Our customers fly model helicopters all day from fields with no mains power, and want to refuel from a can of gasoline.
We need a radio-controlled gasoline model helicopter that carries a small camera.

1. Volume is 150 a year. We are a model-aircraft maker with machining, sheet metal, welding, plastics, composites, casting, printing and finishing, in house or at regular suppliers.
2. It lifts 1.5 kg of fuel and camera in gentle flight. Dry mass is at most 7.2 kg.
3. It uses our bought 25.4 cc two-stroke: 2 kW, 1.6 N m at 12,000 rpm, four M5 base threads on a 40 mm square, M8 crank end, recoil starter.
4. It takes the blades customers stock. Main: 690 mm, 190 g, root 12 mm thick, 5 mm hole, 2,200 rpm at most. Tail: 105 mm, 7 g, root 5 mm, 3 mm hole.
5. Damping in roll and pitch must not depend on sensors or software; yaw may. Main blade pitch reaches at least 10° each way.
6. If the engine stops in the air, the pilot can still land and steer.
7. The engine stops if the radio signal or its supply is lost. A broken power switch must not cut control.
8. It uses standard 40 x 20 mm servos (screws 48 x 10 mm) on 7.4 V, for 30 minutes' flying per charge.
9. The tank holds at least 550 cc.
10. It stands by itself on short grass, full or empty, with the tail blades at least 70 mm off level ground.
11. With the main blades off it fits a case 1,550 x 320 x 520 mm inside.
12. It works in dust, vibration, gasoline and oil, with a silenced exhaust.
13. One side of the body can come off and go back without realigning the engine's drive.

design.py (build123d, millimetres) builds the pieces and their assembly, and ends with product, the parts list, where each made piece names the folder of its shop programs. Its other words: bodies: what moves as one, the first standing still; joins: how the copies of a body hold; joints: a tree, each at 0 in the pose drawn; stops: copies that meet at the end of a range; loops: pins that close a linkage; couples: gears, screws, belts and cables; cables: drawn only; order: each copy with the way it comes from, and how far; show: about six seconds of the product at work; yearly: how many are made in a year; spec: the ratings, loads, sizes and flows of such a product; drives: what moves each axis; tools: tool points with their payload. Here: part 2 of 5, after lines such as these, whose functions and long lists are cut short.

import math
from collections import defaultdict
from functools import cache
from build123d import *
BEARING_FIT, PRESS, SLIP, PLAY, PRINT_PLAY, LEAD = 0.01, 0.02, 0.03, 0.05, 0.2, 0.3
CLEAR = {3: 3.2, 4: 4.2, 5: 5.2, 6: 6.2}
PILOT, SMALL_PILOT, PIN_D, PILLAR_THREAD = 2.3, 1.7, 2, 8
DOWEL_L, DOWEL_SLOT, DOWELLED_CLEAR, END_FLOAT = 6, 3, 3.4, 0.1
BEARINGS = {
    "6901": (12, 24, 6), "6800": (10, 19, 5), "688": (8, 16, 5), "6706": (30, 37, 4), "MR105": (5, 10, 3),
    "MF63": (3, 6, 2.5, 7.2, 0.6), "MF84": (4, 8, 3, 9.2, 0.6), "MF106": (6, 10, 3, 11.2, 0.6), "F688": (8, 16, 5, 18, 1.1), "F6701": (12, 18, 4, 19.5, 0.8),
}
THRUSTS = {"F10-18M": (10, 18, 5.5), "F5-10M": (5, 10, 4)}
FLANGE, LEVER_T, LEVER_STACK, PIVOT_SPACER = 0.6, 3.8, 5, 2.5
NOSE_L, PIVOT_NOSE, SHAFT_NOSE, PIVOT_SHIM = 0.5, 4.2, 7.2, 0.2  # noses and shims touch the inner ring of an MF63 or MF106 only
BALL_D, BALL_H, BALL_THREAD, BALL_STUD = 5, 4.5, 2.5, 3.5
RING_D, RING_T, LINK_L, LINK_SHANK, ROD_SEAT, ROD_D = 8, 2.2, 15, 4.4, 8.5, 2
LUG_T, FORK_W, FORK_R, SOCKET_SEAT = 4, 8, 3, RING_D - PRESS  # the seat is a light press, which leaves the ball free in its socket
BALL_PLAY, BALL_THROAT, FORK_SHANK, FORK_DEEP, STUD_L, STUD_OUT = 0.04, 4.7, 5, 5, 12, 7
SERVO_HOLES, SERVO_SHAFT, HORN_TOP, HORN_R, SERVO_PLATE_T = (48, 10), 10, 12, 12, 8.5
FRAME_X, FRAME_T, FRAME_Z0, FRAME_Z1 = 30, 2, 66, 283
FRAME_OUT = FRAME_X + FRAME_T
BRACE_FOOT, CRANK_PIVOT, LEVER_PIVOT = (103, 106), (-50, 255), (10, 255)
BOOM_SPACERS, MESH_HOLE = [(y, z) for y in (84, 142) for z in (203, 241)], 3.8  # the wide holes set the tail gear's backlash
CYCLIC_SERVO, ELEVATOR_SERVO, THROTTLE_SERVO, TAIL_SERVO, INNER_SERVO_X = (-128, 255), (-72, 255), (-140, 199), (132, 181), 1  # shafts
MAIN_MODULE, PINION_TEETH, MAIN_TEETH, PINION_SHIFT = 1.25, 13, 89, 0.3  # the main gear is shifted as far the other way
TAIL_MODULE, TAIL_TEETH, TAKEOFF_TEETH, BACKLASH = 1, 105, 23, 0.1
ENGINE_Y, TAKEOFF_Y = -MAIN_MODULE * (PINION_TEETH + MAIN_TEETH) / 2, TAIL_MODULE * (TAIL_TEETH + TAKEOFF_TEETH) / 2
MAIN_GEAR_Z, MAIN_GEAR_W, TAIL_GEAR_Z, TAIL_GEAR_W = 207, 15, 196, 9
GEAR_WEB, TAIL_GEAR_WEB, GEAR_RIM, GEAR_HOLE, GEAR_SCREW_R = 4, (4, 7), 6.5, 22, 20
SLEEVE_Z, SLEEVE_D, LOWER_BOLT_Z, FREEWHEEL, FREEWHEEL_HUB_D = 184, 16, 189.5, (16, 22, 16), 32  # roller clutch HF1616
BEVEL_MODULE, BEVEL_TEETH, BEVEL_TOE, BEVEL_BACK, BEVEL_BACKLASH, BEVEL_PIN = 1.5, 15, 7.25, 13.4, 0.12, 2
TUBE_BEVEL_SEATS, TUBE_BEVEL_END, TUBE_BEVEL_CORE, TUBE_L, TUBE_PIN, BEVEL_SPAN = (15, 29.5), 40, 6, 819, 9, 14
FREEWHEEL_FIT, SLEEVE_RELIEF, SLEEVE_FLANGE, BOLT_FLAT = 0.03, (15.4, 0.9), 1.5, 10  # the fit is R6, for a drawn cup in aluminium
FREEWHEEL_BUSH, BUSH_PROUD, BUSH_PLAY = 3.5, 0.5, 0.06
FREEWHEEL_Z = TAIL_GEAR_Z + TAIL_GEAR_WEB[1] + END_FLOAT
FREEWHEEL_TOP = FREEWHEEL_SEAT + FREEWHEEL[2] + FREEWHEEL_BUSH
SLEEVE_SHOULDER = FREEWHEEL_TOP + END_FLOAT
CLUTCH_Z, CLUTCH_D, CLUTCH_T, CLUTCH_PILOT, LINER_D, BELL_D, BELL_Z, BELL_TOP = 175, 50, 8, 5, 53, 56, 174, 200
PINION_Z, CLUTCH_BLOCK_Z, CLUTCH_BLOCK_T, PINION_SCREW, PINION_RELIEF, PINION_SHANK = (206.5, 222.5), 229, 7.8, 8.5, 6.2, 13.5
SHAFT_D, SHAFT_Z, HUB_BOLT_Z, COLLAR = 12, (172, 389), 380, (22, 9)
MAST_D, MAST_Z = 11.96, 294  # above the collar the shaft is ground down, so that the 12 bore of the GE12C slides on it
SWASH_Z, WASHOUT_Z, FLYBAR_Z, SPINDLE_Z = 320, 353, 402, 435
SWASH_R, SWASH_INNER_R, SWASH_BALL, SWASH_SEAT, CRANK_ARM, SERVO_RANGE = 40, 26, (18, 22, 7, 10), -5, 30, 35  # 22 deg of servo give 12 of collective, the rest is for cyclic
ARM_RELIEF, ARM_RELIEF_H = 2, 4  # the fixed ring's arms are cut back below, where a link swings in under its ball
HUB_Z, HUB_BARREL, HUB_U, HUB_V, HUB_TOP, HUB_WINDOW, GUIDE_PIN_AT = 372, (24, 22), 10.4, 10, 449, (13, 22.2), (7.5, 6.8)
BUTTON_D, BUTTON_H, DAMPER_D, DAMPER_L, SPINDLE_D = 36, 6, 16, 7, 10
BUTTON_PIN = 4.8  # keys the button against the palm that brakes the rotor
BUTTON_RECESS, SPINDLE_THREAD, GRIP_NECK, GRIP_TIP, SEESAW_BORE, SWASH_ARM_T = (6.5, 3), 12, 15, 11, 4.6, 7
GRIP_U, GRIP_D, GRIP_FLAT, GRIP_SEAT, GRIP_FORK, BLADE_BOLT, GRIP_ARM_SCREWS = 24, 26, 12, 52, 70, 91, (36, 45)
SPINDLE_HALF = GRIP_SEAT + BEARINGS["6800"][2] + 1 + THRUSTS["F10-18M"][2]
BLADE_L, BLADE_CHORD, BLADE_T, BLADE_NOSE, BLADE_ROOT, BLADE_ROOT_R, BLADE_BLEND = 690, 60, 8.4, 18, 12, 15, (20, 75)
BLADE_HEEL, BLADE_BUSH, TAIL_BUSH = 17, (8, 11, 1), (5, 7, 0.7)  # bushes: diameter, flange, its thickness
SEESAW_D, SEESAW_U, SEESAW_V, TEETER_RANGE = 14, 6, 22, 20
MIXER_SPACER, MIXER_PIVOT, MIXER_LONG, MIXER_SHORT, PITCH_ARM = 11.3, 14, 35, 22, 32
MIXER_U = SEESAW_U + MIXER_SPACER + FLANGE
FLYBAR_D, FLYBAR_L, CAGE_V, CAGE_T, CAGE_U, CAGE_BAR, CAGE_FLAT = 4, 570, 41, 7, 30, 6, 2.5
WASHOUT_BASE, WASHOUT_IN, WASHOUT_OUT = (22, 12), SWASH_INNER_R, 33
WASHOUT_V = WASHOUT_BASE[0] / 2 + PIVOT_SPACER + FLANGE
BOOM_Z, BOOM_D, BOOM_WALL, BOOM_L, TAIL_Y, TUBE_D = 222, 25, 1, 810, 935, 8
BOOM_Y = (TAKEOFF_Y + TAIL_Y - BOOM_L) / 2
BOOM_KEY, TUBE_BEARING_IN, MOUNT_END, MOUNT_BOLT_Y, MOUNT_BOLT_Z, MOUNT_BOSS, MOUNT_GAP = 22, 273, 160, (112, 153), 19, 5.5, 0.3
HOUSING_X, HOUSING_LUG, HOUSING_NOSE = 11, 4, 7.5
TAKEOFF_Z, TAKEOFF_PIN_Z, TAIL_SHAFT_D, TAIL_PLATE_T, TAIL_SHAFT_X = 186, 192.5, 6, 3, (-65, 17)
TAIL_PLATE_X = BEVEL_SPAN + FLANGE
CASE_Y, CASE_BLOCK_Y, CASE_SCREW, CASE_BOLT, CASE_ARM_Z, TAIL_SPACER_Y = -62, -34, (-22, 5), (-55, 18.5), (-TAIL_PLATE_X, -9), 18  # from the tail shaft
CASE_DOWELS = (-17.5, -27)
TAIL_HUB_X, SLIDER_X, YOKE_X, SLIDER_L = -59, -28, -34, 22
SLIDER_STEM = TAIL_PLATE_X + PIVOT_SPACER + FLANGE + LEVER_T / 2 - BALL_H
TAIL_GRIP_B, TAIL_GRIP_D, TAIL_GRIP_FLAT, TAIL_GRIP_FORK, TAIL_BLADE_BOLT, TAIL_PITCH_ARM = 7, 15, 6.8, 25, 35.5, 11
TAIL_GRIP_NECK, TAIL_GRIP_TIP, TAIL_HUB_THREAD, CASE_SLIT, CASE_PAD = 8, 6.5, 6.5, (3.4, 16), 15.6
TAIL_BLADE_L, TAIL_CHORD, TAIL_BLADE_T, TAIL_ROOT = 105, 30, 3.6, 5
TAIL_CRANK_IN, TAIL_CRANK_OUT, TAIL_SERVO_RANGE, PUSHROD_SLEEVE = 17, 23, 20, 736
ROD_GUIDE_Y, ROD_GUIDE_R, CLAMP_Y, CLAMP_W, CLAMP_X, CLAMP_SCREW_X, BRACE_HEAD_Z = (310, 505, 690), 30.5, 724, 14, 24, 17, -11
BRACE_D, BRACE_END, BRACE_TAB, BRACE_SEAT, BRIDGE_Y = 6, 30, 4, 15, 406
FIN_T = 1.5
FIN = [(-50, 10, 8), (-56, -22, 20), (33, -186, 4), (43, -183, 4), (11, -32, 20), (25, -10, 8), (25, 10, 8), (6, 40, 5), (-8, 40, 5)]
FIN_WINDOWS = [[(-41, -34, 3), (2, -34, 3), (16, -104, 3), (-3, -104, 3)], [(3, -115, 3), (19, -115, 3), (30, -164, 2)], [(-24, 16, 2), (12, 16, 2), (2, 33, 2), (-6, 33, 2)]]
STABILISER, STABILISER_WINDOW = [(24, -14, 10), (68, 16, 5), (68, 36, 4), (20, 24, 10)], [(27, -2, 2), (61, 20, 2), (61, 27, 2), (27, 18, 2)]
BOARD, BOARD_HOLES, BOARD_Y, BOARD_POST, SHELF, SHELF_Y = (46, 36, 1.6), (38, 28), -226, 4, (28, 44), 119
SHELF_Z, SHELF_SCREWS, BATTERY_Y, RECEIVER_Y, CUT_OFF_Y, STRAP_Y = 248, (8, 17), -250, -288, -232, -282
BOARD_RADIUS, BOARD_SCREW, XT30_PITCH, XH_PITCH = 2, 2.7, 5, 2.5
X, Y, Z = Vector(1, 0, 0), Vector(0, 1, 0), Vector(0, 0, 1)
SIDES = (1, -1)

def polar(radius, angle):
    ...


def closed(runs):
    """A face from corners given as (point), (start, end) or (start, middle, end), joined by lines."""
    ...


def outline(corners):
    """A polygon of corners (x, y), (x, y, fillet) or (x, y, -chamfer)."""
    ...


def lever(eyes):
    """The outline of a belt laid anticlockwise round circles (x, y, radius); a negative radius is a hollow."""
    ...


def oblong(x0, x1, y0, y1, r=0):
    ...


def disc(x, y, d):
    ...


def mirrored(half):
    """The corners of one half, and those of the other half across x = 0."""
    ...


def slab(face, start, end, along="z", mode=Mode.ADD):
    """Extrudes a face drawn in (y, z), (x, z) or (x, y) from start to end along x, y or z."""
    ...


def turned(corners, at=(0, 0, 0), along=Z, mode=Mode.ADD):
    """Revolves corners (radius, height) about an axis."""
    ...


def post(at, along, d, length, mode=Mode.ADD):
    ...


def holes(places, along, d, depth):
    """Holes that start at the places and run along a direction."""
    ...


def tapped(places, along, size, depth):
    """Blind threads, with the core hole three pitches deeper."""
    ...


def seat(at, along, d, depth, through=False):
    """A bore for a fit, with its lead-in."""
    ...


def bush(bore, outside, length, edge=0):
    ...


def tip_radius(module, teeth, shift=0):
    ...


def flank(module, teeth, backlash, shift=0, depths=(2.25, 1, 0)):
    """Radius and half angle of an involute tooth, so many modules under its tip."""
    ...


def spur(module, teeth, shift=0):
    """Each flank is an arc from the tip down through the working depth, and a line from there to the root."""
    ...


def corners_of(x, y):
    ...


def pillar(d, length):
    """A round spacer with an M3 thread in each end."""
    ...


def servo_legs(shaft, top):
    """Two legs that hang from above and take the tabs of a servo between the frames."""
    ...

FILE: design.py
# ---------------------------------------------------------------- clutch and gears

def make_clutch():
    """Two shoes, each on a thin root that bends outward with speed, and a spigot for the bell's pilot bearing"""
    slit, r = 3.4, 18
    with BuildPart() as part:
        slab(disc(0, 0, CLUTCH_D), 0, CLUTCH_T)
        for turn in (0, 180):
            arc = lambda radius, a, b: tuple(Vector(*polar(radius, turn + t)) for t in (a, (a + b) / 2, b))
            slab(closed([arc(r + slit / 2, 0, 145), arc(r - slit / 2, 145, 0)]), 0, CLUTCH_T, mode=Mode.SUBTRACT)
            holes([(*polar(r, turn), 0)], Z, slit, CLUTCH_T)
            holes([(*polar(r + 0.8, turn + 145), 0)], Z, 7, CLUTCH_T)
            slab(Rot(0, 0, turn) * oblong(r, CLUTCH_D, -slit / 2, slit / 2), 0, CLUTCH_T, mode=Mode.SUBTRACT)
        post((0, 0, CLUTCH_T), Z, BEARINGS["F6701"][0] - PRESS, CLUTCH_PILOT)
        holes([(0, 0, 0)], Z, 8, CLUTCH_T + CLUTCH_PILOT)
    return part.part


LINER_L, BELL_WEB, BELL_SEAT = 11, (185, 190.5), 188.5


def make_clutch_liner():
    return bush(CLUTCH_D + 0.3, LINER_D - 0.06, LINER_L)


def make_clutch_bell():
    (low, high), pilot = BELL_WEB, (BEARINGS["F6701"][1] - BEARING_FIT) / 2
    with BuildPart() as part:
        turned([(LINER_D / 2, BELL_Z, -LEAD), (BELL_D / 2, BELL_Z), (BELL_D / 2, high, -1), (8, high, 1), (8, BELL_TOP, -LEAD), (4, BELL_TOP), (4, BELL_SEAT), (pilot, BELL_SEAT), (pilot, low, -0.2), (LINER_D / 2, low)])
        holes([(*polar(17, 60 * k), low) for k in range(6)], Z, 9, high - low)
    return part.part


PINION_JOURNAL = (CLUTCH_BLOCK_Z - BEARINGS["F688"][4], CLUTCH_BLOCK_Z + CLUTCH_BLOCK_T + BEARINGS["F688"][4])
PINION_THREAD = (BELL_SEAT + 0.5, BELL_TOP - 2)


def make_pinion():
    (low, high), (start, relief) = PINION_JOURNAL, PINION_THREAD
    with BuildPart() as part:
        turned([(0, start), (4, start, -0.8), (4, relief), (PINION_RELIEF / 2, relief), (PINION_RELIEF / 2, BELL_TOP), (PINION_SHANK / 2, BELL_TOP, -LEAD), (PINION_SHANK / 2, PINION_Z[1]), (5.2, PINION_Z[1], 0.6), (5.2, low), (4, low), (4, high, -LEAD), (0, high)])
        slab(spur(MAIN_MODULE, PINION_TEETH, PINION_SHIFT), *PINION_Z)
        tapped([(0, 0, high)], -Z, 4, PINION_SCREW)
    return part.part


def gear_web(module, teeth, width, web, shift=0):
    """A big gear: a toothed rim, and a web with six windows between two heights."""
    rim = tip_radius(module, teeth, shift) - GEAR_RIM
    slab(spur(module, teeth, shift), 0, width)
    holes([(0, 0, web[0])], -Z, 2 * rim, width)
    holes([(0, 0, web[1])], Z, 2 * rim, width)
    holes([(*polar(rim - 3 - GEAR_HOLE / 2, 30 + 60 * k), 0) for k in range(6)], Z, GEAR_HOLE, width)


def make_main_gear():
    """Its roots see 30 MPa at the engine's rated torque, shocks included."""
    with BuildPart() as part:
        gear_web(MAIN_MODULE, MAIN_TEETH, MAIN_GEAR_W, (0, GEAR_WEB), -PINION_SHIFT)
        holes([(0, 0, 0)], Z, FREEWHEEL_HUB_D + PLAY, GEAR_WEB)
        holes([(*polar(GEAR_SCREW_R, 90 * k), 0) for k in range(4)], Z, CLEAR[3], GEAR_WEB)
    return part.part


def make_tail_drive_gear():
    """It feeds the tail rotor only: its roots see 5 MPa in steady flight and 24 at full rudder, shocks included."""
    low = SLEEVE_Z - TAIL_GEAR_Z
    with BuildPart() as part:
        gear_web(TAIL_MODULE, TAIL_TEETH, TAIL_GEAR_W, TAIL_GEAR_WEB)
        slab(oblong(-BOLT_FLAT, BOLT_FLAT, -12, 12, 6), low, TAIL_GEAR_WEB[1])
        holes([(0, 0, low)], Z, SLEEVE_D + PLAY, TAIL_GEAR_W - low)
        holes([(-BOLT_FLAT, 0, LOWER_BOLT_Z - TAIL_GEAR_Z)], X, 4.1, 2 * BOLT_FLAT)
    return part.part


def make_freewheel_hub():
    r, bore, low, high = FREEWHEEL_HUB_D / 2, (FREEWHEEL[1] - FREEWHEEL_FIT) / 2, FREEWHEEL_Z + BUSH_PROUD, FREEWHEEL_TOP - BUSH_PROUD
    flange, rim = MAIN_GEAR_Z + GEAR_WEB, GEAR_SCREW_R + 4
    with BuildPart() as part:
        turned([(bore, low, -LEAD), (r, low, -LEAD), (r, flange), (rim, flange), (rim, flange + 4, -LEAD), (r, flange + 4), (r, high, -LEAD), (bore, high, -LEAD)])
        holes([(*polar(GEAR_SCREW_R, 90 * k), flange) for k in range(4)], Z, 3, 4)
    return part.part


def make_freewheel_bush():
    """One on each side of the rollers: they carry the main gear on the sleeve, and their faces take its weight. The press closes the bore by 0.02."""
    return bush(SLEEVE_D + BUSH_PLAY, FREEWHEEL[1], FREEWHEEL_BUSH, LEAD)


def make_freewheel_sleeve():
    """The raceway of the freewheel's rollers; its nose lifts the middle bearing's inner ring."""
    r, bore, neck, relief = SLEEVE_D / 2, (SHAFT_D + SLIP) / 2, SLEEVE_RELIEF[0] / 2, SLEEVE_SHOULDER - SLEEVE_RELIEF[1]
    flange, top = SLEEVE_SHOULDER + SLEEVE_FLANGE, CLUTCH_BLOCK_Z
    with BuildPart() as part:
        turned([(bore, SLEEVE_Z), (r, SLEEVE_Z, -LEAD), (r, relief), (neck, relief), (neck, SLEEVE_SHOULDER), (12, SLEEVE_SHOULDER), (12, flange, -LEAD), (7.8, flange, 0.6), (7.8, top), (bore, top, -LEAD)])
        holes([(-r, 0, LOWER_BOLT_Z)], X, 4.1, 2 * r)
    return part.part


def plain_shaft(d, start, end):
    turned([(0, start), (d / 2, start, -0.5), (d / 2, end, -0.5), (0, end)])


def make_main_shaft():
    with BuildPart() as part:
        turned([(0, SHAFT_Z[0]), (SHAFT_D / 2, SHAFT_Z[0], -0.5), (SHAFT_D / 2, MAST_Z), (MAST_D / 2, MAST_Z), (MAST_D / 2, SHAFT_Z[1], -0.5), (0, SHAFT_Z[1])])
        holes([(-SHAFT_D / 2, 0, LOWER_BOLT_Z)], X, 4.1, SHAFT_D)
        holes([(0, -SHAFT_D / 2, HUB_BOLT_Z)], Y, 4.1, SHAFT_D)
    return part.part


def make_shaft_collar():
    r, height, bore = COLLAR[0] / 2, COLLAR[1], (SHAFT_D + SLIP) / 2
    with BuildPart() as part:
        turned([(bore, 0), (7.7, 0), (7.7, 1), (r, 1, -0.5), (r, height, -0.5), (bore, height, -LEAD)])
        holes([(-r, 0, (height + 1) / 2)], X, 4, 2 * r)
    return part.part


TAKEOFF_SEATS = (TAKEOFF_Z + BEARINGS["MF106"][2] - FLANGE, BOOM_Z + BEVEL_SPAN + FLANGE)


def make_takeoff_shaft():
    with BuildPart() as part:
        plain_shaft(TAIL_SHAFT_D, TAKEOFF_Z, BOOM_Z + BEVEL_SPAN + BEARINGS["MF106"][2])
        holes([(-3, 0, z) for z in (TAKEOFF_PIN_Z, BOOM_Z + BEVEL_PIN)], X, PIN_D - PRESS, TAIL_SHAFT_D)
    return part.part


TAKEOFF_TEETH_Z = (TAIL_GEAR_Z - 0.5, TAIL_GEAR_Z + TAIL_GEAR_W + 0.5)


def make_takeoff_pinion():
    low, high, bore = TAKEOFF_SEATS[0] + FLANGE + END_FLOAT, BOOM_Z - BEVEL_SPAN + END_FLOAT, TAIL_SHAFT_D + SLIP
    with BuildPart() as part:
        turned([(0, low), (SHAFT_NOSE / 2, low), (SHAFT_NOSE / 2, low + NOSE_L), (6, low + NOSE_L, -LEAD), (6, TAKEOFF_TEETH_Z[1]), (4.5, TAKEOFF_TEETH_Z[1]), (4.5, high, -LEAD), (0, high)])
        slab(spur(TAIL_MODULE, TAKEOFF_TEETH), *TAKEOFF_TEETH_Z)
        holes([(0, 0, low)], Z, bore, high - low)
        holes([(-6, 0, TAKEOFF_PIN_Z)], X, PIN_D + PRESS, 12)
    return part.part


BEVEL_HEEL = BEVEL_MODULE * BEVEL_TEETH / 2


def back_cone(rise, size=1):
    """Radius and height of a point on a mitre gear's back cone, so far above the pitch circle."""
    return size * (BEVEL_HEEL + rise / math.sqrt(2)), size * (BEVEL_HEEL - rise / math.sqrt(2))


BEVEL_RIM, BEVEL_DISH = (2 * BEVEL_HEEL - BEVEL_BACK, BEVEL_BACK), back_cone(-1.6 * BEVEL_MODULE, BEVEL_TOE / BEVEL_HEEL)


def mitre_teeth():
    """A straight mitre gear whose apex is the origin, with a tooth on +x."""
    lean = math.sqrt(0.5)
    turned([(0, BEVEL_DISH[1]), BEVEL_DISH, back_cone(BEVEL_MODULE, BEVEL_TOE / BEVEL_HEEL), back_cone(BEVEL_MODULE), BEVEL_RIM, (0, BEVEL_BACK)])
    side = [(back_cone(r - BEVEL_HEEL / lean), 180 / BEVEL_TEETH - half / lean) for r, half in flank(BEVEL_MODULE, BEVEL_TEETH / lean, BEVEL_BACKLASH)]
    wall = lambda z, s: tuple(Vector(*polar(r / h * z, s * half)) for (r, h), half in side[::s])
    gap = lambda z: Pos(0, 0, z) * closed([wall(z, 1), (Vector(1.3 * z, 0),), wall(z, -1)])
    cutter = Solid.make_loft([gap(z).outer_wire() for z in (BEVEL_TOE - 1.5, BEVEL_BACK - 0.5)], ruled=True)
    with PolarLocations(0, BEVEL_TEETH, 180 / BEVEL_TEETH):
        add(cutter, mode=Mode.SUBTRACT)


def shaft_bevel_blank():
    """As moulded: the hub has draft toward its free end."""
    end, nose = END_FLOAT - BEVEL_SPAN, SHAFT_NOSE / 2
    with BuildPart() as part:
        mitre_teeth()
        turned([(0, end), (nose, end), (nose, end + NOSE_L), (4.3, end + NOSE_L), (4.5, -2), (5.3, -2), (5.5, 10), (nose, 10), (nose, BEVEL_SPAN), (0, BEVEL_SPAN)])
    return part.part


def make_shaft_bevel():
    with BuildPart() as part:
        add(shaft_bevel_blank())
        holes([(0, 0, -BEVEL_SPAN)], Z, TAIL_SHAFT_D + SLIP, 2 * BEVEL_SPAN)
        holes([(-6, 0, BEVEL_PIN)], X, PIN_D + PRESS, 12)
    return part.part


TUBE_START = (TAIL_Y - TAKEOFF_Y - TUBE_L) / 2
TUBE_BEVEL_SHOULDER, TUBE_BEVEL_FLOOR = TUBE_BEVEL_SEATS[0] - BEARINGS["F6701"][4], TUBE_START - 0.5


def pin_slot():
    """For the torque tube's pin, with little play, least at the floor; its draft leads the pin in."""
    half, floor = (PIN_D + PRESS) / 2, TUBE_START + TUBE_PIN - 2
    slab(outline(mirrored([(half, floor), (half + 0.07, TUBE_BEVEL_END)])), -7, 7, "x", Mode.SUBTRACT)


def make_tube_bevel():
    journal = (BEARINGS["F6701"][0] + BEARING_FIT) / 2
    with BuildPart() as part:
        mitre_teeth()
        turned([(0, 12), (6.8, 12), (6.8, TUBE_BEVEL_SHOULDER), (journal, TUBE_BEVEL_SHOULDER), (journal, TUBE_BEVEL_END, -0.5), (0, TUBE_BEVEL_END)])
        seat((0, 0, TUBE_BEVEL_END), -Z, TUBE_D + PLAY, TUBE_BEVEL_END - TUBE_BEVEL_FLOOR)
        holes([(0, 0, 0)], Z, TUBE_BEVEL_CORE, TUBE_BEVEL_END)
        pin_slot()
    return part.part


# ---------------------------------------------------------------- rotor head: x along the blades, y along the flybar

def make_rotor_hub():
    (d, half), (width, height) = HUB_BARREL, HUB_WINDOW
    with BuildPart() as part:
        post((-half, 0, SPINDLE_Z), X, d, 2 * half)
        slab(lever(mirrored([(HUB_V - 1, HUB_Z + 1, 1), (HUB_V + 6.5, SPINDLE_Z - 8.6, -6.5), (0, SPINDLE_Z, d / 2), (13.4, HUB_TOP - 0.8, -6.5), (6.6, HUB_TOP, 0)])), -HUB_U, HUB_U, "x")
        slab(oblong(-width / 2, width / 2, FLYBAR_Z - height / 2, FLYBAR_Z + height / 2, 3.2), -HUB_V, HUB_V, "y", Mode.SUBTRACT)
        holes([(-half, 0, SPINDLE_Z)], X, SPINDLE_D + 1, 2 * half)
        for side in SIDES:
            seat((side * half, 0, SPINDLE_Z), X * -side, DAMPER_D, DAMPER_L)
        seat((-HUB_U, 0, FLYBAR_Z), X, BEARINGS["MF63"][1] - BEARING_FIT, 2 * HUB_U, through=True)
        seat((0, 0, HUB_Z), Z, MAST_D + PRESS, FLYBAR_Z - HUB_Z - 6)
        holes([(0, -HUB_V, HUB_BOLT_Z)], Y, 4.1, 2 * HUB_V)
        holes([(s * GUIDE_PIN_AT[0], s * GUIDE_PIN_AT[1], HUB_Z) for s in SIDES], Z, PIN_D - PRESS, 7)
        holes([(BUTTON_PIN, 0, HUB_TOP)], -Z, PIN_D - PRESS, 5)
        holes([(0, 0, HUB_TOP)], -Z, 3, HUB_TOP - SPINDLE_Z)
    return part.part


def make_head_button():
    r, (recess, deep) = BUTTON_D / 2, BUTTON_RECESS
    with BuildPart() as part:
        turned([(CLEAR[3] / 2, 0), (6, 0), (r, 2.5), (r, BUTTON_H - 1.5, 0.8), (9, BUTTON_H), (recess / 2, BUTTON_H), (recess / 2, BUTTON_H - deep), (CLEAR[3] / 2, BUTTON_H - deep)])
        turned([(0, 0), (PIN_D / 2 + PLAY, 0), (PIN_D / 2 + PLAY, 2.5), (0, 3.13)], (BUTTON_PIN, 0, 0), mode=Mode.SUBTRACT)
    return part.part


def make_damper():
    return bush(SPINDLE_D - 0.5, DAMPER_D + 0.5, DAMPER_L + 0.5)


def make_spindle():
    with BuildPart() as part:
        plain_shaft(SPINDLE_D, -SPINDLE_HALF, SPINDLE_HALF)
        for side in SIDES:
            tapped([(0, 0, side * SPINDLE_HALF)], Z * -side, 6, SPINDLE_THREAD)
    return part.part


def make_damper_washer():
    return bush(SPINDLE_D + 0.1, 12.8, GRIP_U - HUB_BARREL[1] - 0.5)


def make_thrust_spacer():
    return bush(15, BEARINGS["6800"][1] - 0.1, 1)


def make_spindle_washer():
    with BuildPart() as part:
        turned([(CLEAR[6] / 2, 0), (7.5, 0), (7.5, 2, -LEAD), (CLEAR[6] / 2, 2)])
    return part.part


def grip(bearing, start, outer_seat, d, neck, fork, bolt_at, bush_d, root, flat, tip_r, edge=0):
    """A barrel along x with a bearing seat at each end, and a fork for the blade."""
    _, outside, width = BEARINGS[bearing]
    bore, end, corner = (outside - BEARING_FIT) / 2, bolt_at + tip_r, 3.2 if root > 7 else 1.6
    inside = [(bore, end), (bore, outer_seat), (neck / 2, outer_seat), (neck / 2, start + width), (bore, start + width), (bore, start, -LEAD)]
    turned([(d / 2, start, -edge), (d / 2, end)] + inside, along=X)
    slab(outline([(start - 1, -d / 2 - 0.2), (end - 0.2, -d / 2 - 0.2, tip_r), (end - 0.2, d / 2 + 0.2, tip_r), (start - 1, d / 2 + 0.2)]), -flat, flat, mode=Mode.INTERSECT)
    slab(outline([(fork, -root / 2, corner), (end + 1, -root / 2), (end + 1, root / 2), (fork, root / 2, corner)]), -d, d, "y", Mode.SUBTRACT)
    holes([(bolt_at, 0, -d)], Z, bush_d + SLIP, 2 * d)


def make_main_grip():
    with BuildPart() as part:
        grip("6800", GRIP_U, GRIP_SEAT, GRIP_D, GRIP_NECK, GRIP_FORK, BLADE_BOLT, BLADE_BUSH[0], BLADE_ROOT, GRIP_FLAT, GRIP_TIP, 0.5)
        slab(oblong(GRIP_U - 1, GRIP_SEAT, -GRIP_D, -GRIP_FLAT), -GRIP_D, GRIP_D, mode=Mode.SUBTRACT)
        holes([(u, 0, 0) for u in GRIP_ARM_SCREWS], -Y, 3, GRIP_FLAT)
    return part.part


PITCH_BALL_U, GRIP_ARM_FOOT = MIXER_U - BALL_H, 4


def make_grip_arm():
    foot, tip = -GRIP_FLAT - GRIP_ARM_FOOT, -PITCH_ARM
    with BuildPart() as part:
        slab(outline([(GRIP_U + 1, -GRIP_FLAT), (GRIP_U + 1, foot - 2, 4), (MIXER_U, tip + 3.5, 1), (MIXER_U, tip - 3.5, 1), (MIXER_U + 8, tip - 3.5, 3), (31, foot, 2), (50, foot, 2), (50, -GRIP_FLAT)]), -4, 4)
        holes([(u, foot, 0) for u in GRIP_ARM_SCREWS], Y, CLEAR[3], GRIP_ARM_FOOT)
        tapped([(MIXER_U, tip, 0)], X, BALL_THREAD, BALL_STUD + 1)
    return part.part


def make_seesaw():
    _, outside, width, _, flange = BEARINGS["MF84"]
    r, bore, floor = SEESAW_D / 2, (outside - BEARING_FIT) / 2, SEESAW_V - width + flange - 0.2
    with BuildPart() as part:
        turned([(r, -SEESAW_V, -0.5), (r, SEESAW_V, -0.5), (bore, SEESAW_V, -0.2), (bore, floor), (SEESAW_BORE / 2, floor), (SEESAW_BORE / 2, -floor), (bore, -floor), (bore, -SEESAW_V, -0.2)], along=Y)
        slab(oblong(-SEESAW_U, SEESAW_U, -SEESAW_V, SEESAW_V), -r - 1, r + 1, mode=Mode.INTERSECT)
        holes([(-SEESAW_U, 0, 0)], X, 3, 2 * SEESAW_U)
        for side in SIDES:
            holes([(side * SEESAW_U, -side * MIXER_PIVOT, 0)], X * -side, 3, SEESAW_U)
    return part.part


def flat_lever(eyes, balls):
    """A lever with a seat for two flanged bearings on its origin, and threads for its link balls."""
    slab(lever(eyes), 0, LEVER_T)
    seat((0, 0, 0), Z, BEARINGS["MF63"][1] - BEARING_FIT, LEVER_T, through=True)
    holes([(x, y, 0) for x, y in balls], Z, BALL_THREAD, LEVER_T)


MIXER_BALLS = [(MIXER_LONG, 0), (-MIXER_SHORT, 0)]


def make_mixing_arm():
    with BuildPart() as part:
        flat_lever([(MIXER_LONG, 0, 3), (0, 0, 5.2), (-MIXER_SHORT, 0, 3), (0, 0, 5.2)], MIXER_BALLS)
    return part.part


def nosed_spacer(length):
    with BuildPart() as part:
        turned([(1.55, 0), (2.6, 0), (2.6, length - NOSE_L), (PIVOT_NOSE / 2, length - NOSE_L), (PIVOT_NOSE / 2, length), (1.55, length)])
    return part.part


def make_pivot_spacer():
    return nosed_spacer(PIVOT_SPACER)


def make_mixer_spacer():
    return nosed_spacer(MIXER_SPACER)


def make_flybar_spacer():
    return bush(FLYBAR_D + 0.1, 5.5, CAGE_V - SEESAW_V - FLANGE)


def wire_rod(d, length):
    with BuildPart() as part:
        post((0, 0, -length / 2), Z, d, length)
    return part.part


def make_flybar():
    return wire_rod(FLYBAR_D, FLYBAR_L)


def make_cage_arm():
    with BuildPart() as part:
        slab(lever([(CAGE_U, 0, 3.3), (0, 0, 5), (-CAGE_U, 0, 3.3), (0, 0, 5)]), 0, CAGE_T)
        holes([(0, 0, 0)], Z, FLYBAR_D + SLIP, CAGE_T)
        holes([(s * CAGE_U, 0, 0) for s in SIDES], Z, CLEAR[3], CAGE_T)
        holes([(0, 0, CAGE_T / 2)], Y, 3, 6)
    return part.part


def make_cage_bar():
    with BuildPart() as part:
        pillar(CAGE_BAR, 2 * CAGE_V)
        slab(oblong(CAGE_FLAT, CAGE_BAR, -CAGE_BAR, CAGE_BAR), CAGE_V - 4, CAGE_V + 4, mode=Mode.SUBTRACT)
        holes([(CAGE_FLAT, 0, CAGE_V)], -X, BALL_THREAD, CAGE_BAR)
    return part.part


def make_washout_base():
    half, height = WASHOUT_BASE[0] / 2, WASHOUT_BASE[1]
    with BuildPart() as part:
        slab(oblong(-half + 0.5, half - 0.5, -half, half, 3.5), -height / 2, height / 2)
        seat((0, 0, height / 2), -Z, MAST_D + PLAY, height, through=True)
        holes([(s * GUIDE_PIN_AT[0], s * GUIDE_PIN_AT[1], -height / 2) for s in SIDES], Z, PIN_D + 0.1, height)
        holes([(0, -half, 0)], Y, 3, 2 * half)
    return part.part


def make_washout_arm():
    """Cranked, so that its lug stands over the ball of the swashplate."""
    lug, web = -WASHOUT_V - LUG_T / 2, (WASHOUT_IN - 9, WASHOUT_IN - 4)
    with BuildPart() as part:
        flat_lever([(web[1] - 0.5, -FORK_R + 0.5, 0.5), (web[1] - 0.5, FORK_R - 0.5, 0.5), (web[0] - 2, FORK_R + 20, -20), (0, 0, 5.2), (-WASHOUT_OUT, 0, 3), (0, 0, 5.2), (web[0] - 2, -FORK_R - 20, -20)], [(-WASHOUT_OUT, 0)])
        slab(oblong(*web, -FORK_R, FORK_R, 0.5), lug, 0)
        slab(lever([(WASHOUT_IN, 0, FORK_R), (web[0] + 1, FORK_R, 0), (web[0] + 1, -FORK_R, 0)]), lug, lug + LUG_T)
        holes([(WASHOUT_IN, 0, lug)], Z, PIN_D - PRESS, LUG_T)
    return part.part


def fork(length):
    """Takes the stud of a ball link whose ball is on the origin; its pin lies along y, at x = length."""
    r, wide, slot, crotch = FORK_SHANK / 2, FORK_W / 2, LUG_T / 2 + PLAY, length - FORK_DEEP
    with BuildPart() as part:
        slab(lever([(length, 0, r), (crotch - 3, r, 0), (crotch - 3, -r, 0)]), -wide, wide, "y")
        slab(oblong(LINK_L, crotch - 3, -r, r), -r, r)
        slab(oblong(crotch, length + r, -slot, slot), -r, r, mode=Mode.SUBTRACT)
        holes([(length, -wide, 0)], Y, PIN_D + SLIP, FORK_W)
        tapped([(LINK_L, 0, 0)], X, ROD_D, STUD_L - STUD_OUT + 1)
    return part.part


WASHOUT_LINK, ELEVATOR_LINK, TAIL_LINK = WASHOUT_Z - SWASH_Z, SWASH_Z - LEVER_PIVOT[1], YOKE_X - TAIL_HUB_X


def make_washout_link():
    return fork(WASHOUT_LINK)


def make_elevator_link():
    return fork(ELEVATOR_LINK)


def make_tail_link():
    return fork(TAIL_LINK)


def make_swash_inner_ring():
    bore, _, width = BEARINGS["6706"]
    neck, race, face, half = (bore - SLIP) / 2, (SWASH_BALL[1] - PRESS) / 2, SWASH_INNER_R - BALL_H, SWASH_ARM_T / 2
    with BuildPart() as part:
        turned([(race, half, -LEAD), (16.2, half), (16.2, SWASH_SEAT), (neck, SWASH_SEAT), (neck, SWASH_SEAT - width - 1, -LEAD), (neck - 2.5, SWASH_SEAT - width - 1), (race - 0.8, SWASH_SEAT), (race - 0.8, -SWASH_BALL[2] / 2), (race, -SWASH_BALL[2] / 2)])
        arms = [Vector(x, y).rotate(Axis.Z, 90 * k) for k in range(4) for x, y in ((face, -half), (face, half), (12, 12))]
        slab(outline([(p.X, p.Y, 10 if k % 3 == 2 else 1) for k, p in enumerate(arms)]) - disc(0, 0, 2 * race + 2), -half, half)
        for k in range(4):
            out = Vector(*polar(1, 90 * k))
            tapped([out * face], -out, BALL_THREAD, BALL_STUD + 1)
    return part.part


SWASH_ARMS = (90, -30, 210)


def make_swash_outer_ring():
    _, outside, width = BEARINGS["6706"]
    face, floor = SWASH_R - BALL_H, SWASH_SEAT - width - 2
    with BuildPart() as part:
        eyes = [(*tuple(Vector(x, y).rotate(Axis.Z, turn))[:2], r) for turn in (-30, 90, 210) for x, y, r in ((26, -8.5, -4), (face - 1, -3, 1), (face - 1, 3, 1), (26, 8.5, -4), (0, 0, 22))]
        slab(lever(eyes), floor, SWASH_SEAT)
        for turn in SWASH_ARMS:
            slab(Rot(0, 0, turn) * oblong(face - LUG_T, face, -4, 4, 1), SWASH_SEAT, 3.5)
            slab(Rot(0, 0, turn) * oblong(face - ARM_RELIEF, SWASH_R, -8, 8), floor, floor + ARM_RELIEF_H, mode=Mode.SUBTRACT)
            out = Vector(*polar(1, turn))
            holes([out * face], -out, BALL_THREAD, LUG_T)
        seat((0, 0, SWASH_SEAT), -Z, outside + SLIP, width)
        holes([(0, 0, floor)], Z, outside - 2, 2)
    return part.part


CRANK_BALLS = [(0, HORN_R), (0, -HORN_R), (CRANK_ARM, 0)]


def tee_eyes(tip):
    return [*tip, (9, 9, -4.5), (0, HORN_R, 3.2), (0, 0, 6), (0, -HORN_R, 3.2), (9, -9, -4.5)]


def make_bellcrank():
    with BuildPart() as part:
        flat_lever(tee_eyes([(CRANK_ARM, 0, 3.2)]), CRANK_BALLS)
    return part.part


LEVER_SLAB = (-13, -7)


def make_elevator_lever():
    """About its shaft, which is z."""
    web = (CRANK_ARM - 11, CRANK_ARM - 4.5)
    with BuildPart() as part:
        slab(lever(tee_eyes([(web[1] - 0.5, -FORK_R + 0.5, 0.5), (web[1] - 0.5, FORK_R - 0.5, 0.5), (web[0] - 2, FORK_R + 20, -20)])[:-1] + [(9, -9, -4.5), (web[0] - 2, -FORK_R - 20, -20)]), *LEVER_SLAB)
        slab(oblong(*web, -FORK_R, FORK_R, 0.5), LEVER_SLAB[1], LUG_T / 2)
        slab(lever([(CRANK_ARM, 0, FORK_R), (web[0] + 1, FORK_R, 0), (web[0] + 1, -FORK_R, 0)]), -LUG_T / 2, LUG_T / 2)
        holes([(CRANK_ARM, 0, -LUG_T / 2)], Z, PIN_D - PRESS, LUG_T)
        holes([(0, 0, LEVER_SLAB[0])], Z, 6 + SLIP, LEVER_SLAB[1] - LEVER_SLAB[0])
        holes([(x, y, LEVER_SLAB[0]) for x, y in CRANK_BALLS[:2]], Z, BALL_THREAD, LEVER_SLAB[1] - LEVER_SLAB[0])
        holes([(0, 0, sum(LEVER_SLAB) / 2)], -X, 3, 7)
    return part.part


def make_cross_shaft():
    shoulder = FRAME_X - FLANGE
    half = [(3, shoulder - NOSE_L, -LEAD), (PIVOT_NOSE / 2, shoulder - NOSE_L), (PIVOT_NOSE / 2, shoulder), (1.5, shoulder), (1.5, FRAME_OUT, -LEAD), (0, FRAME_OUT)]
    with BuildPart() as part:
        turned(half + [(r, -z, *edge) for r, z, *edge in reversed(half)])
    return part.part


# ---------------------------------------------------------------- boom and tail

MOUNT_BOLTS = [(y, BOOM_Z + s * MOUNT_BOLT_Z) for y in MOUNT_BOLT_Y for s in SIDES]
HOUSING_Y = [TAKEOFF_Y + y for y in TUBE_BEVEL_SEATS]


def make_takeoff_housing():
    """All four seats of the front mitre pair, bored in one piece."""
    (wall, back), (low, high), nose, top = HOUSING_Y, TAKEOFF_SEATS, TAKEOFF_Y - HOUSING_NOSE, BOOM_SPACERS[1][1] + 5
    with BuildPart() as part:
        side_view = [(nose, low), (nose, low - HOUSING_LUG), (wall + 4, low - HOUSING_LUG, 4), (back, BOOM_Z - 22, 6), (back, top - 6, 4), (back - 5, top, 4), (wall, top, 3), (wall - 4, high + HOUSING_LUG, 3.2), (nose, high + HOUSING_LUG), (nose, high), (wall, high, 3.2), (wall, low, 3.2)]
        slab(outline(side_view), -HOUSING_X, HOUSING_X, "x")
        seat((0, back, BOOM_Z), -Y, BEARINGS["F6701"][1] - BEARING_FIT, back - wall, through=True)
        holes([(0, TAKEOFF_Y, low - HOUSING_LUG)], Z, BEARINGS["MF106"][1] - BEARING_FIT, high - low + 2 * HOUSING_LUG)
        holes([(-HOUSING_X, y, z) for y, z in BOOM_SPACERS[:2]], X, 6 + SLIP, 2 * HOUSING_X)
    return part.part


def boom_mount_half(with_legs):
    """The half on +x of the boom's clamp; its cheek holds the take-off housing in the middle."""
    front, (spacer_y, low), (_, high) = HOUSING_Y[1] + PRINT_PLAY, *BOOM_SPACERS[:2]
    with BuildPart() as part:
        post((0, front, BOOM_Z), Y, 31, MOUNT_END - front)
        slab(oblong(front, MOUNT_END, BOOM_Z - 23.5, BOOM_Z + 23.5, 3), 0, 3, "x")
        slab(oblong(0, HOUSING_X + 4, low - 4, high + 4), front, front + 3, "y")
        slab(lever([(spacer_y, low, 4), (front + 3, low - 4, 0), (front + 3, high + 4, 0), (spacer_y, high, 4)]), HOUSING_X, HOUSING_X + 4, "x")
        for y, z in BOOM_SPACERS:
            start = HOUSING_X if y < front else 0
            post((start, y, z), X, 10, FRAME_X - start)
        for y, z in MOUNT_BOLTS:
            post((0, y, z), X, 8, MOUNT_BOSS)
        for s in SIDES:
            post((SHELF_SCREWS[0], SHELF_Y + s * SHELF_SCREWS[1], BOOM_Z + 10), Z, 6, SHELF_Z - BOOM_Z - 10)
        if with_legs:
            servo_legs(TAIL_SERVO, BOOM_Z - 12)
        slab(oblong(0, MOUNT_END + 1, 0, FRAME_Z1), -20, MOUNT_GAP, "x", Mode.SUBTRACT)
        holes([(0, front, BOOM_Z)], Y, BOOM_D, MOUNT_END - front)
        post((BOOM_D / 2 + 1, BOOM_Y + BOOM_KEY, BOOM_Z), -X, 3, 2.5)
        holes([(0, y, z) for y, z in BOOM_SPACERS], X, 6 + PRINT_PLAY, FRAME_X)
        holes([(0, y, z) for y, z in MOUNT_BOLTS], X, 3.4, FRAME_X)
        holes([(MOUNT_BOSS, y, z) for y, z in MOUNT_BOLTS], X, 9, 12)
        holes([(SHELF_SCREWS[0], SHELF_Y + s * SHELF_SCREWS[1], SHELF_Z) for s in SIDES], -Z, SMALL_PILOT, 5.5)
    return part.part


def make_boom_mount_left():
    return boom_mount_half(with_legs=True)


def make_boom_mount_right():
    with BuildPart() as part:
        add(mirror(boom_mount_half(with_legs=False), Plane.YZ, mode=Mode.PRIVATE))
    return part.part


def tube(d, wall, length, cross_holes=(), hole=0):
    with BuildPart() as part:
        turned([(d / 2 - wall, 0), (d / 2, 0), (d / 2, length), (d / 2 - wall, length)])
        for z in cross_holes:
            holes([(-d, 0, z)], X, hole, 2 * d)
    return part.part


def make_boom():
    return tube(BOOM_D, BOOM_WALL, BOOM_L, (BOOM_KEY, BOOM_L - BOOM_KEY), CLEAR[3])


def make_torque_tube():
    return tube(TUBE_D, 1, TUBE_L, (TUBE_PIN, TUBE_L - TUBE_PIN), PIN_D - PRESS)


HOLDER_L = 9


def make_bearing_holder():
    return bush(BEARINGS["688"][1] - 0.5, BOOM_D - 2 * BOOM_WALL + 0.5, HOLDER_L)

def make_tail_case():
    """Its origin is where the torque tube's axis meets the tail shaft's."""
    rear, socket = (-y for y in TUBE_BEVEL_SEATS)
    r, (arm_low, arm_high) = TAIL_PLATE_X, CASE_ARM_Z
    top = CASE_BOLT[1] + 3.5
    with BuildPart() as part:
        slab(lever([(0, 0, r), (CASE_PAD - 2, -3, 2), (CASE_PAD - 2, 3, 2), (0, 0, r), (12.3, 15.8, -5.3), (5, top - 2, 2), (-5, top - 2, 2), (-12.3, 15.8, -5.3)]), CASE_Y, CASE_BLOCK_Y, "y")
        slab(outline([(r, -r, 6), (r, r, 4), (7, r, 3.2), (7, top, 2), (-7, top, 2), (-7, r, 3.2), (-r, r, 4), (-r, arm_high), (SLIDER_X - 4, arm_high, 1), (SLIDER_X - 4, arm_low, 1)]), CASE_BLOCK_Y, rear, "y")
        seat((0, CASE_Y, 0), Y, BOOM_D + SLIP, socket - CASE_Y)
        holes([(0, socket, 0)], Y, BEARINGS["F6701"][1] - BEARING_FIT, rear - socket)
        slab(oblong(-CASE_SLIT[0] / 2, CASE_SLIT[0] / 2, 0, top + 1), CASE_Y, CASE_Y + CASE_SLIT[1], "y", Mode.SUBTRACT)
        holes([(7, *CASE_BOLT)], -X, CLEAR[3], 7)
        holes([(0, *CASE_BOLT)], -X, 3, 7)
        holes([(CASE_PAD, BOOM_Y + BOOM_L - BOOM_KEY - TAIL_Y, 0)], -X, 3, 5)
        holes([(-r, CASE_SCREW[0], s * CASE_SCREW[1]) for s in SIDES], X, 3, 2 * r)
        holes([(SLIDER_X, -TAIL_CRANK_OUT, arm_low)], Z, 3, arm_high - arm_low)
        for side in SIDES:
            holes([(side * r, y, 0) for y in CASE_DOWELS], X * -side, PIN_D - PRESS, DOWEL_L - TAIL_PLATE_T + 1)
    return part.part


PLATE_SCREWS = [(CASE_SCREW[0], CASE_SCREW[1]), (CASE_SCREW[0], -CASE_SCREW[1]), (TAIL_SPACER_Y, 0)]


def make_tail_plate():
    y, z = CASE_DOWELS[1], CASE_SCREW[1]
    with BuildPart() as part:
        slab(lever([(TAIL_SPACER_Y, 0, 4.5), (0, 0, 8.5), (y, z, 3.5), (y, -z, 3.5), (0, 0, 8.5)]), 0, TAIL_PLATE_T)
        seat((0, 0, 0), Z, BEARINGS["MF106"][1] - BEARING_FIT, TAIL_PLATE_T, through=True)
        holes([(dowel, 0, 0) for dowel in CASE_DOWELS], Z, PIN_D + PRESS, TAIL_PLATE_T)
        holes([(*screw, 0) for screw in PLATE_SCREWS], Z, CLEAR[3], TAIL_PLATE_T)
    return part.part


def make_tail_spacer():
    with BuildPart() as part:
        pillar(6, 2 * TAIL_PLATE_X)
    return part.part


def fin_plate(corners, windows, screws, thick):
    with BuildPart() as part:
        slab(outline(corners), 0, thick)
        for window in windows:
            slab(outline(window), 0, thick, mode=Mode.SUBTRACT)
        holes([(*screw, 0) for screw in screws], Z, CLEAR[3], thick)
    return part.part


def make_vertical_fin():
    return fin_plate(FIN, FIN_WINDOWS, PLATE_SCREWS, FIN_T)


def make_horizontal_fin():
    return fin_plate(mirrored(STABILISER), [[(s * x, y, r) for x, y, r in STABILISER_WINDOW] for s in SIDES], [(s * CLAMP_SCREW_X, 0) for s in SIDES], FRAME_T)


TAIL_FLAT = 2.5


def make_tail_shaft():
    with BuildPart() as part:
        plain_shaft(TAIL_SHAFT_D, *TAIL_SHAFT_X)
        holes([(-3, 0, BEVEL_PIN)], X, PIN_D - PRESS, TAIL_SHAFT_D)
        slab(oblong(-4, 4, TAIL_FLAT, 4), TAIL_HUB_X - 3.2, TAIL_HUB_X + 3.2, mode=Mode.SUBTRACT)
    return part.part


TAIL_GRIP_SEAT = TAIL_GRIP_B + 5
TAIL_HUB_HALF = TAIL_GRIP_SEAT + BEARINGS["MR105"][2] + 0.5 + THRUSTS["F5-10M"][2]
TAIL_BALL_B = TAIL_GRIP_B - BALL_H


def make_tail_hub():
    half = [(0, TAIL_HUB_HALF), (2.5, TAIL_HUB_HALF, -0.2), (2.5, TAIL_GRIP_B), (3.2, TAIL_GRIP_B), (3.2, TAIL_GRIP_B - 1), (6, TAIL_GRIP_B - 1, -0.5)]
    with BuildPart() as part:
        turned(half + [(c[0], -c[1], *c[2:]) for c in reversed(half)], along=X)
        holes([(0, 0, -6)], Z, TAIL_SHAFT_D + SLIP, 12)
        holes([(0, 0, 0)], Y, 3, 6)
        for side in SIDES:
            tapped([(side * TAIL_HUB_HALF, 0, 0)], X * -side, 3, TAIL_HUB_THREAD)
    return part.part


def make_tail_grip():
    with BuildPart() as part:
        grip("MR105", TAIL_GRIP_B, TAIL_GRIP_SEAT, TAIL_GRIP_D, TAIL_GRIP_NECK, TAIL_GRIP_FORK, TAIL_BLADE_BOLT, TAIL_BUSH[0], TAIL_ROOT, TAIL_GRIP_FLAT, TAIL_GRIP_TIP)
        slab(lever([(-TAIL_PITCH_ARM, 0, 3), (-5.4, -4.4, 0), (-5.4, 4.4, 0)]), TAIL_GRIP_B, TAIL_GRIP_B + LEVER_T, "x")
        holes([(TAIL_GRIP_B, -TAIL_PITCH_ARM, 0)], X, BALL_THREAD, LEVER_T)
    return part.part


SLIDER_W, YOKE_T = BEARINGS["688"][2], 5


def make_slider_sleeve():
    """Longer than the bellcrank's ball is far from its axis, so that it doesn't cock."""
    bore, r, inner, yoke = (TAIL_SHAFT_D + SLIP) / 2, BEARINGS["688"][0] / 2, SLIDER_X + SLIDER_W / 2, YOKE_X - YOKE_T / 2
    outer = inner + 1 - SLIDER_L
    with BuildPart() as part:
        turned([(bore, outer), (r - 0.1, outer, -0.2), (r - 0.1, yoke - 0.5), (r, yoke), (r, inner), (5.2, inner), (5.2, inner + 1), (bore, inner + 1, -0.2)])
    return part.part


def make_pitch_yoke():
    half = [(TAIL_BALL_B - LUG_T / 2, -TAIL_PITCH_ARM - 2.5, 0.5), (TAIL_BALL_B + LUG_T / 2, -TAIL_PITCH_ARM - 2.5, 0.5), (TAIL_BALL_B + LUG_T / 2, -5, 2), (6.2, -3, 2), (6.2, 6.2, 5), (-TAIL_BALL_B + LUG_T / 2, 6.2, 1.6)]
    with BuildPart() as part:
        slab(outline(half + [(-x, -y, r) for x, y, r in half]), -YOKE_T / 2, YOKE_T / 2)
        post((0, 0, 0), Z, 10.4, SLIDER_X - SLIDER_W / 2 - YOKE_X)
        holes([(0, 0, -YOKE_T)], Z, BEARINGS["688"][0] - 0.03, 2 * YOKE_T)
        for side in SIDES:
            holes([(side * (TAIL_BALL_B + LUG_T / 2), -side * TAIL_PITCH_ARM, 0)], X * -side, PIN_D - PRESS, LUG_T)
    return part.part


def make_slider_ring():
    with BuildPart() as part:
        slab(lever([(0, 0, 10), (12.5, -7, -3.2), (SLIDER_STEM - 0.5, -2.7, 0.5), (SLIDER_STEM - 0.5, 2.7, 0.5), (12.5, 7, -3.2)]), -SLIDER_W / 2, SLIDER_W / 2)
        seat((0, 0, SLIDER_W / 2), -Z, BEARINGS["688"][1] + SLIP, SLIDER_W)
        tapped([(SLIDER_STEM, 0, 0)], -X, BALL_THREAD, BALL_STUD + 1)
    return part.part


def make_tail_bellcrank():
    with BuildPart() as part:
        flat_lever([(TAIL_CRANK_OUT, 0, 5.5), (8.5, 9, -4), (0, TAIL_CRANK_IN, 3), (0, 0, 5.2)], [(0, TAIL_CRANK_IN)])
        holes([(TAIL_CRANK_OUT, 0, 0)], Z, SOCKET_SEAT, LEVER_T)  # for a ball socket, which the slider ring's ball keeps from working out
    return part.part


GUIDE_SCREW_R, GUIDE_LEG, GUIDE_BOSS, GUIDE_EYE = 20, 3.6, 6.5, 8.5


def make_rod_guide():
    """About the boom, which is z; its eye lies on +x."""
    with BuildPart() as part:
        slab(disc(0, 0, BOOM_D + 4) + oblong(0, ROD_GUIDE_R, -GUIDE_LEG, GUIDE_LEG) + disc(ROD_GUIDE_R, 0, GUIDE_EYE + 3.6), -3, 3)
        post((GUIDE_SCREW_R, 0, 0), -Y, 5.5, GUIDE_BOSS)
        slab(disc(0, 0, BOOM_D) + oblong(0, ROD_GUIDE_R, -0.6, 0.6) + disc(ROD_GUIDE_R, 0, GUIDE_EYE), -3, 3, mode=Mode.SUBTRACT)
        holes([(GUIDE_SCREW_R, 0, 0)], Y, 2.4, GUIDE_LEG)
        holes([(GUIDE_SCREW_R, 0, 0)], -Y, SMALL_PILOT, GUIDE_BOSS)
    return part.part


def make_pushrod_sleeve():
    """Keeps the wire from buckling between the guides"""
    return tube(4, 0.9, PUSHROD_SLEEVE)


CLAMP_TOP = 15


def make_fin_saddle():
    with BuildPart() as part:
        slab(outline(mirrored([(CLAMP_SCREW_X + 4, 0.4), (CLAMP_SCREW_X + 4, CLAMP_TOP, 1)])), -CLAMP_W / 2, CLAMP_W / 2, "y")
        holes([(0, -CLAMP_W / 2, 0)], Y, BOOM_D, CLAMP_W)
        holes([(s * CLAMP_SCREW_X, 0, 0) for s in SIDES], Z, CLEAR[3], CLAMP_TOP)
    return part.part


def make_brace_clamp():
    with BuildPart() as part:
        slab(outline(mirrored([(CLAMP_X, BRACE_HEAD_Z - 5, 1), (CLAMP_X, -0.4)])), -CLAMP_W / 2, CLAMP_W / 2, "y")
        holes([(0, -CLAMP_W / 2, 0)], Y, BOOM_D, CLAMP_W)
        holes([(s * CLAMP_SCREW_X, 0, 0) for s in SIDES], -Z, PILOT, 8.6)
        for side in SIDES:
            holes([(side * CLAMP_X, 0, BRACE_HEAD_Z)], X * -side, PILOT, 10)
    return part.part


BRACE_FROM, BRACE_TO = Vector(FRAME_OUT + BRACE_TAB / 2, *BRACE_FOOT), Vector(CLAMP_X + BRACE_TAB / 2, CLAMP_Y, BOOM_Z + BRACE_HEAD_Z)
BRACE_WAY = (BRACE_TO - BRACE_FROM).normalized()
BRACE_L = round((BRACE_TO - BRACE_FROM).length - 2 * BRACE_SEAT - 1)
BRIDGE_AT = BRACE_FROM + BRACE_WAY * ((BRIDGE_Y - BRACE_FOOT[0]) / BRACE_WAY.Y)


def make_brace():
    return tube(BRACE_D, 1, BRACE_L)


def make_brace_end():
    """The socket leans as the braces close toward the tail."""
    lean = Vector(math.sqrt(1 - BRACE_WAY.X ** 2), 0, BRACE_WAY.X)
    with BuildPart() as part:
        slab(lever([(0, 0, 4.5), (BRACE_SEAT, -3.5, 0), (BRACE_SEAT, 3.5, 0)]), -BRACE_TAB / 2, BRACE_TAB / 2)
        turned([(0, BRACE_SEAT - 3), (4.5, BRACE_SEAT - 3, -1.5), (4.5, BRACE_END, -0.5), (0, BRACE_END)], along=lean)
        holes([lean * BRACE_SEAT], lean, BRACE_D + PRINT_PLAY, BRACE_END)
        holes([(0, 0, -BRACE_TAB)], Z, CLEAR[3], 2 * BRACE_TAB)
    return part.part


def make_brace_bridge():
    x = BRIDGE_AT.X
    with BuildPart() as part:
        slab(oblong(-x, x, -2.5, 2.5) + disc(x, 0, 11) + disc(-x, 0, 11), -5, 5)
        holes([(s * x, 0, -5) for s in SIDES], Z, BRACE_D + 0.3, 10)
    return part.part


def make_power_board():
    with BuildPart() as part:
        slab(oblong(-BOARD[0] / 2, BOARD[0] / 2, -BOARD[1] / 2, BOARD[1] / 2, BOARD_RADIUS), 0, BOARD[2])
        holes([(x, y, 0) for x, y in corners_of(BOARD_HOLES[0] / 2, BOARD_HOLES[1] / 2)], Z, BOARD_SCREW, BOARD[2])
    return part.part


# ---------------------------------------------------------------- bought parts

STANDARDS = {"Cap screw": "ISO4762", "Button screw": "ISO7380", "Set screw": "ISO4026", "Tapping screw": "TAPPING", "Locknut": "ISO10511", "Thin nut": "ISO4035", "Washer": "ISO7089", "Pin": "ISO2338", "Stud": "ROD"}
HEADS = {"ISO4762": {3: (5.5, 3, 2.5), 4: (7, 4, 3), 5: (8.5, 5, 4), 6: (10, 6, 5)}, "ISO7380": {3: (5.7, 1.65, 2), 4: (7.6, 2.2, 2.5)}, "TAPPING": {2.2: (4.2, 1.83), 2.9: (5.5, 2.41)}}
NUTS, WASHERS = {3: (5.5, 2.4, 4), 4: (7, 3.2, 5), 5: (8, 4.7, 6.2)}, {3: (3.2, 7, 0.5), 4: (4.3, 9, 0.8)}


def hexagon(flats):
    return outline([polar(flats / math.sqrt(3), 60 * k) for k in range(6)])


def standard(piece):
    """The standard and size of a fastener."""
    kind, _, size = piece.rpartition(" ")
    return STANDARDS[kind], size


def make_fastener(piece):
    kind, size = standard(piece)
    d, *length = (float(v) for v in size.lstrip("M").split("x"))
    r = d / 2
    with BuildPart() as part:
        if kind == "ISO10511":
            flats, body, height = NUTS[d]
            slab(hexagon(flats), 0, body)
            turned([(0, body), (0.47 * flats, body), (0.4 * flats, height), (0, height)])
            holes([(0, 0, 0)], Z, d, height)
        elif kind == "ISO4035":
            slab(hexagon(NUTS[d][0]), 0, r)
            holes([(0, 0, 0)], Z, d, r)
        elif kind == "ISO7089":
            add(bush(*WASHERS[d]))
        elif kind == "ISO2338":
            turned([(0, 0), (r, 0, -0.2), (r, length[0], -0.2), (0, length[0])])
        elif kind == "ROD":
            turned([(0, -length[0]), (r, -length[0], -0.12 * d), (r, 0), (0, 0)])
        elif kind == "ISO4026":
            turned([(0, -length[0]), (r, -length[0], -0.12 * d), (r, 0), (0, 0)])
            slab(hexagon(r), -0.39 * d, 0, mode=Mode.SUBTRACT)
        elif kind == "TAPPING":
            head, height = HEADS[kind][d]
            turned([(0, -length[0]), (0.1 * d, -length[0]), (r, 0.8 * d - length[0]), (r, 0), (head / 2, 0), (head / 2, 0.58 * height), (0.33 * head, height), (0, height)])
            slab(oblong(-r, r, -0.3, 0.3) + oblong(-0.3, 0.3, -r, r), 0.46 * height, height, mode=Mode.SUBTRACT)
        else:
            head, height, key = HEADS[kind][d]
            crown = [(head / 2, height, -0.1 * height)] if kind == "ISO4762" else [(head / 2, 0.15 * height), (0.455 * head, 0.4 * height), (0.22 * head, height)]
            turned([(0, -length[0]), (r, -length[0], -0.12 * d), (r, 0), (head / 2, 0), *crown, (0, height)])
            slab(hexagon(key), 0.42 * height, height, mode=Mode.SUBTRACT)
    return part.part


def make_ring(size, outer):
    """One ring of a ball bearing. A plain one stands on z = 0; a flanged one has its flange there."""
    bore, outside, width, *flange = BEARINGS[size]
    split, top = bore / 2 + 0.16 * (outside - bore), flange[1] if flange else width
    with BuildPart() as part:
        if not outer:
            turned([(bore / 2, top - width, -0.15), (split, top - width), (split, top), (bore / 2, top, -0.15)])
        else:
            rim = [(outside / 2, 0), (flange[0] / 2, 0), (flange[0] / 2, top), (split + 0.2, top)] if flange else [(outside / 2, top, -LEAD), (split + 0.2, top)]
            turned([(split + 0.2, top - width), (outside / 2, top - width, -LEAD), *rim])
    return part.part
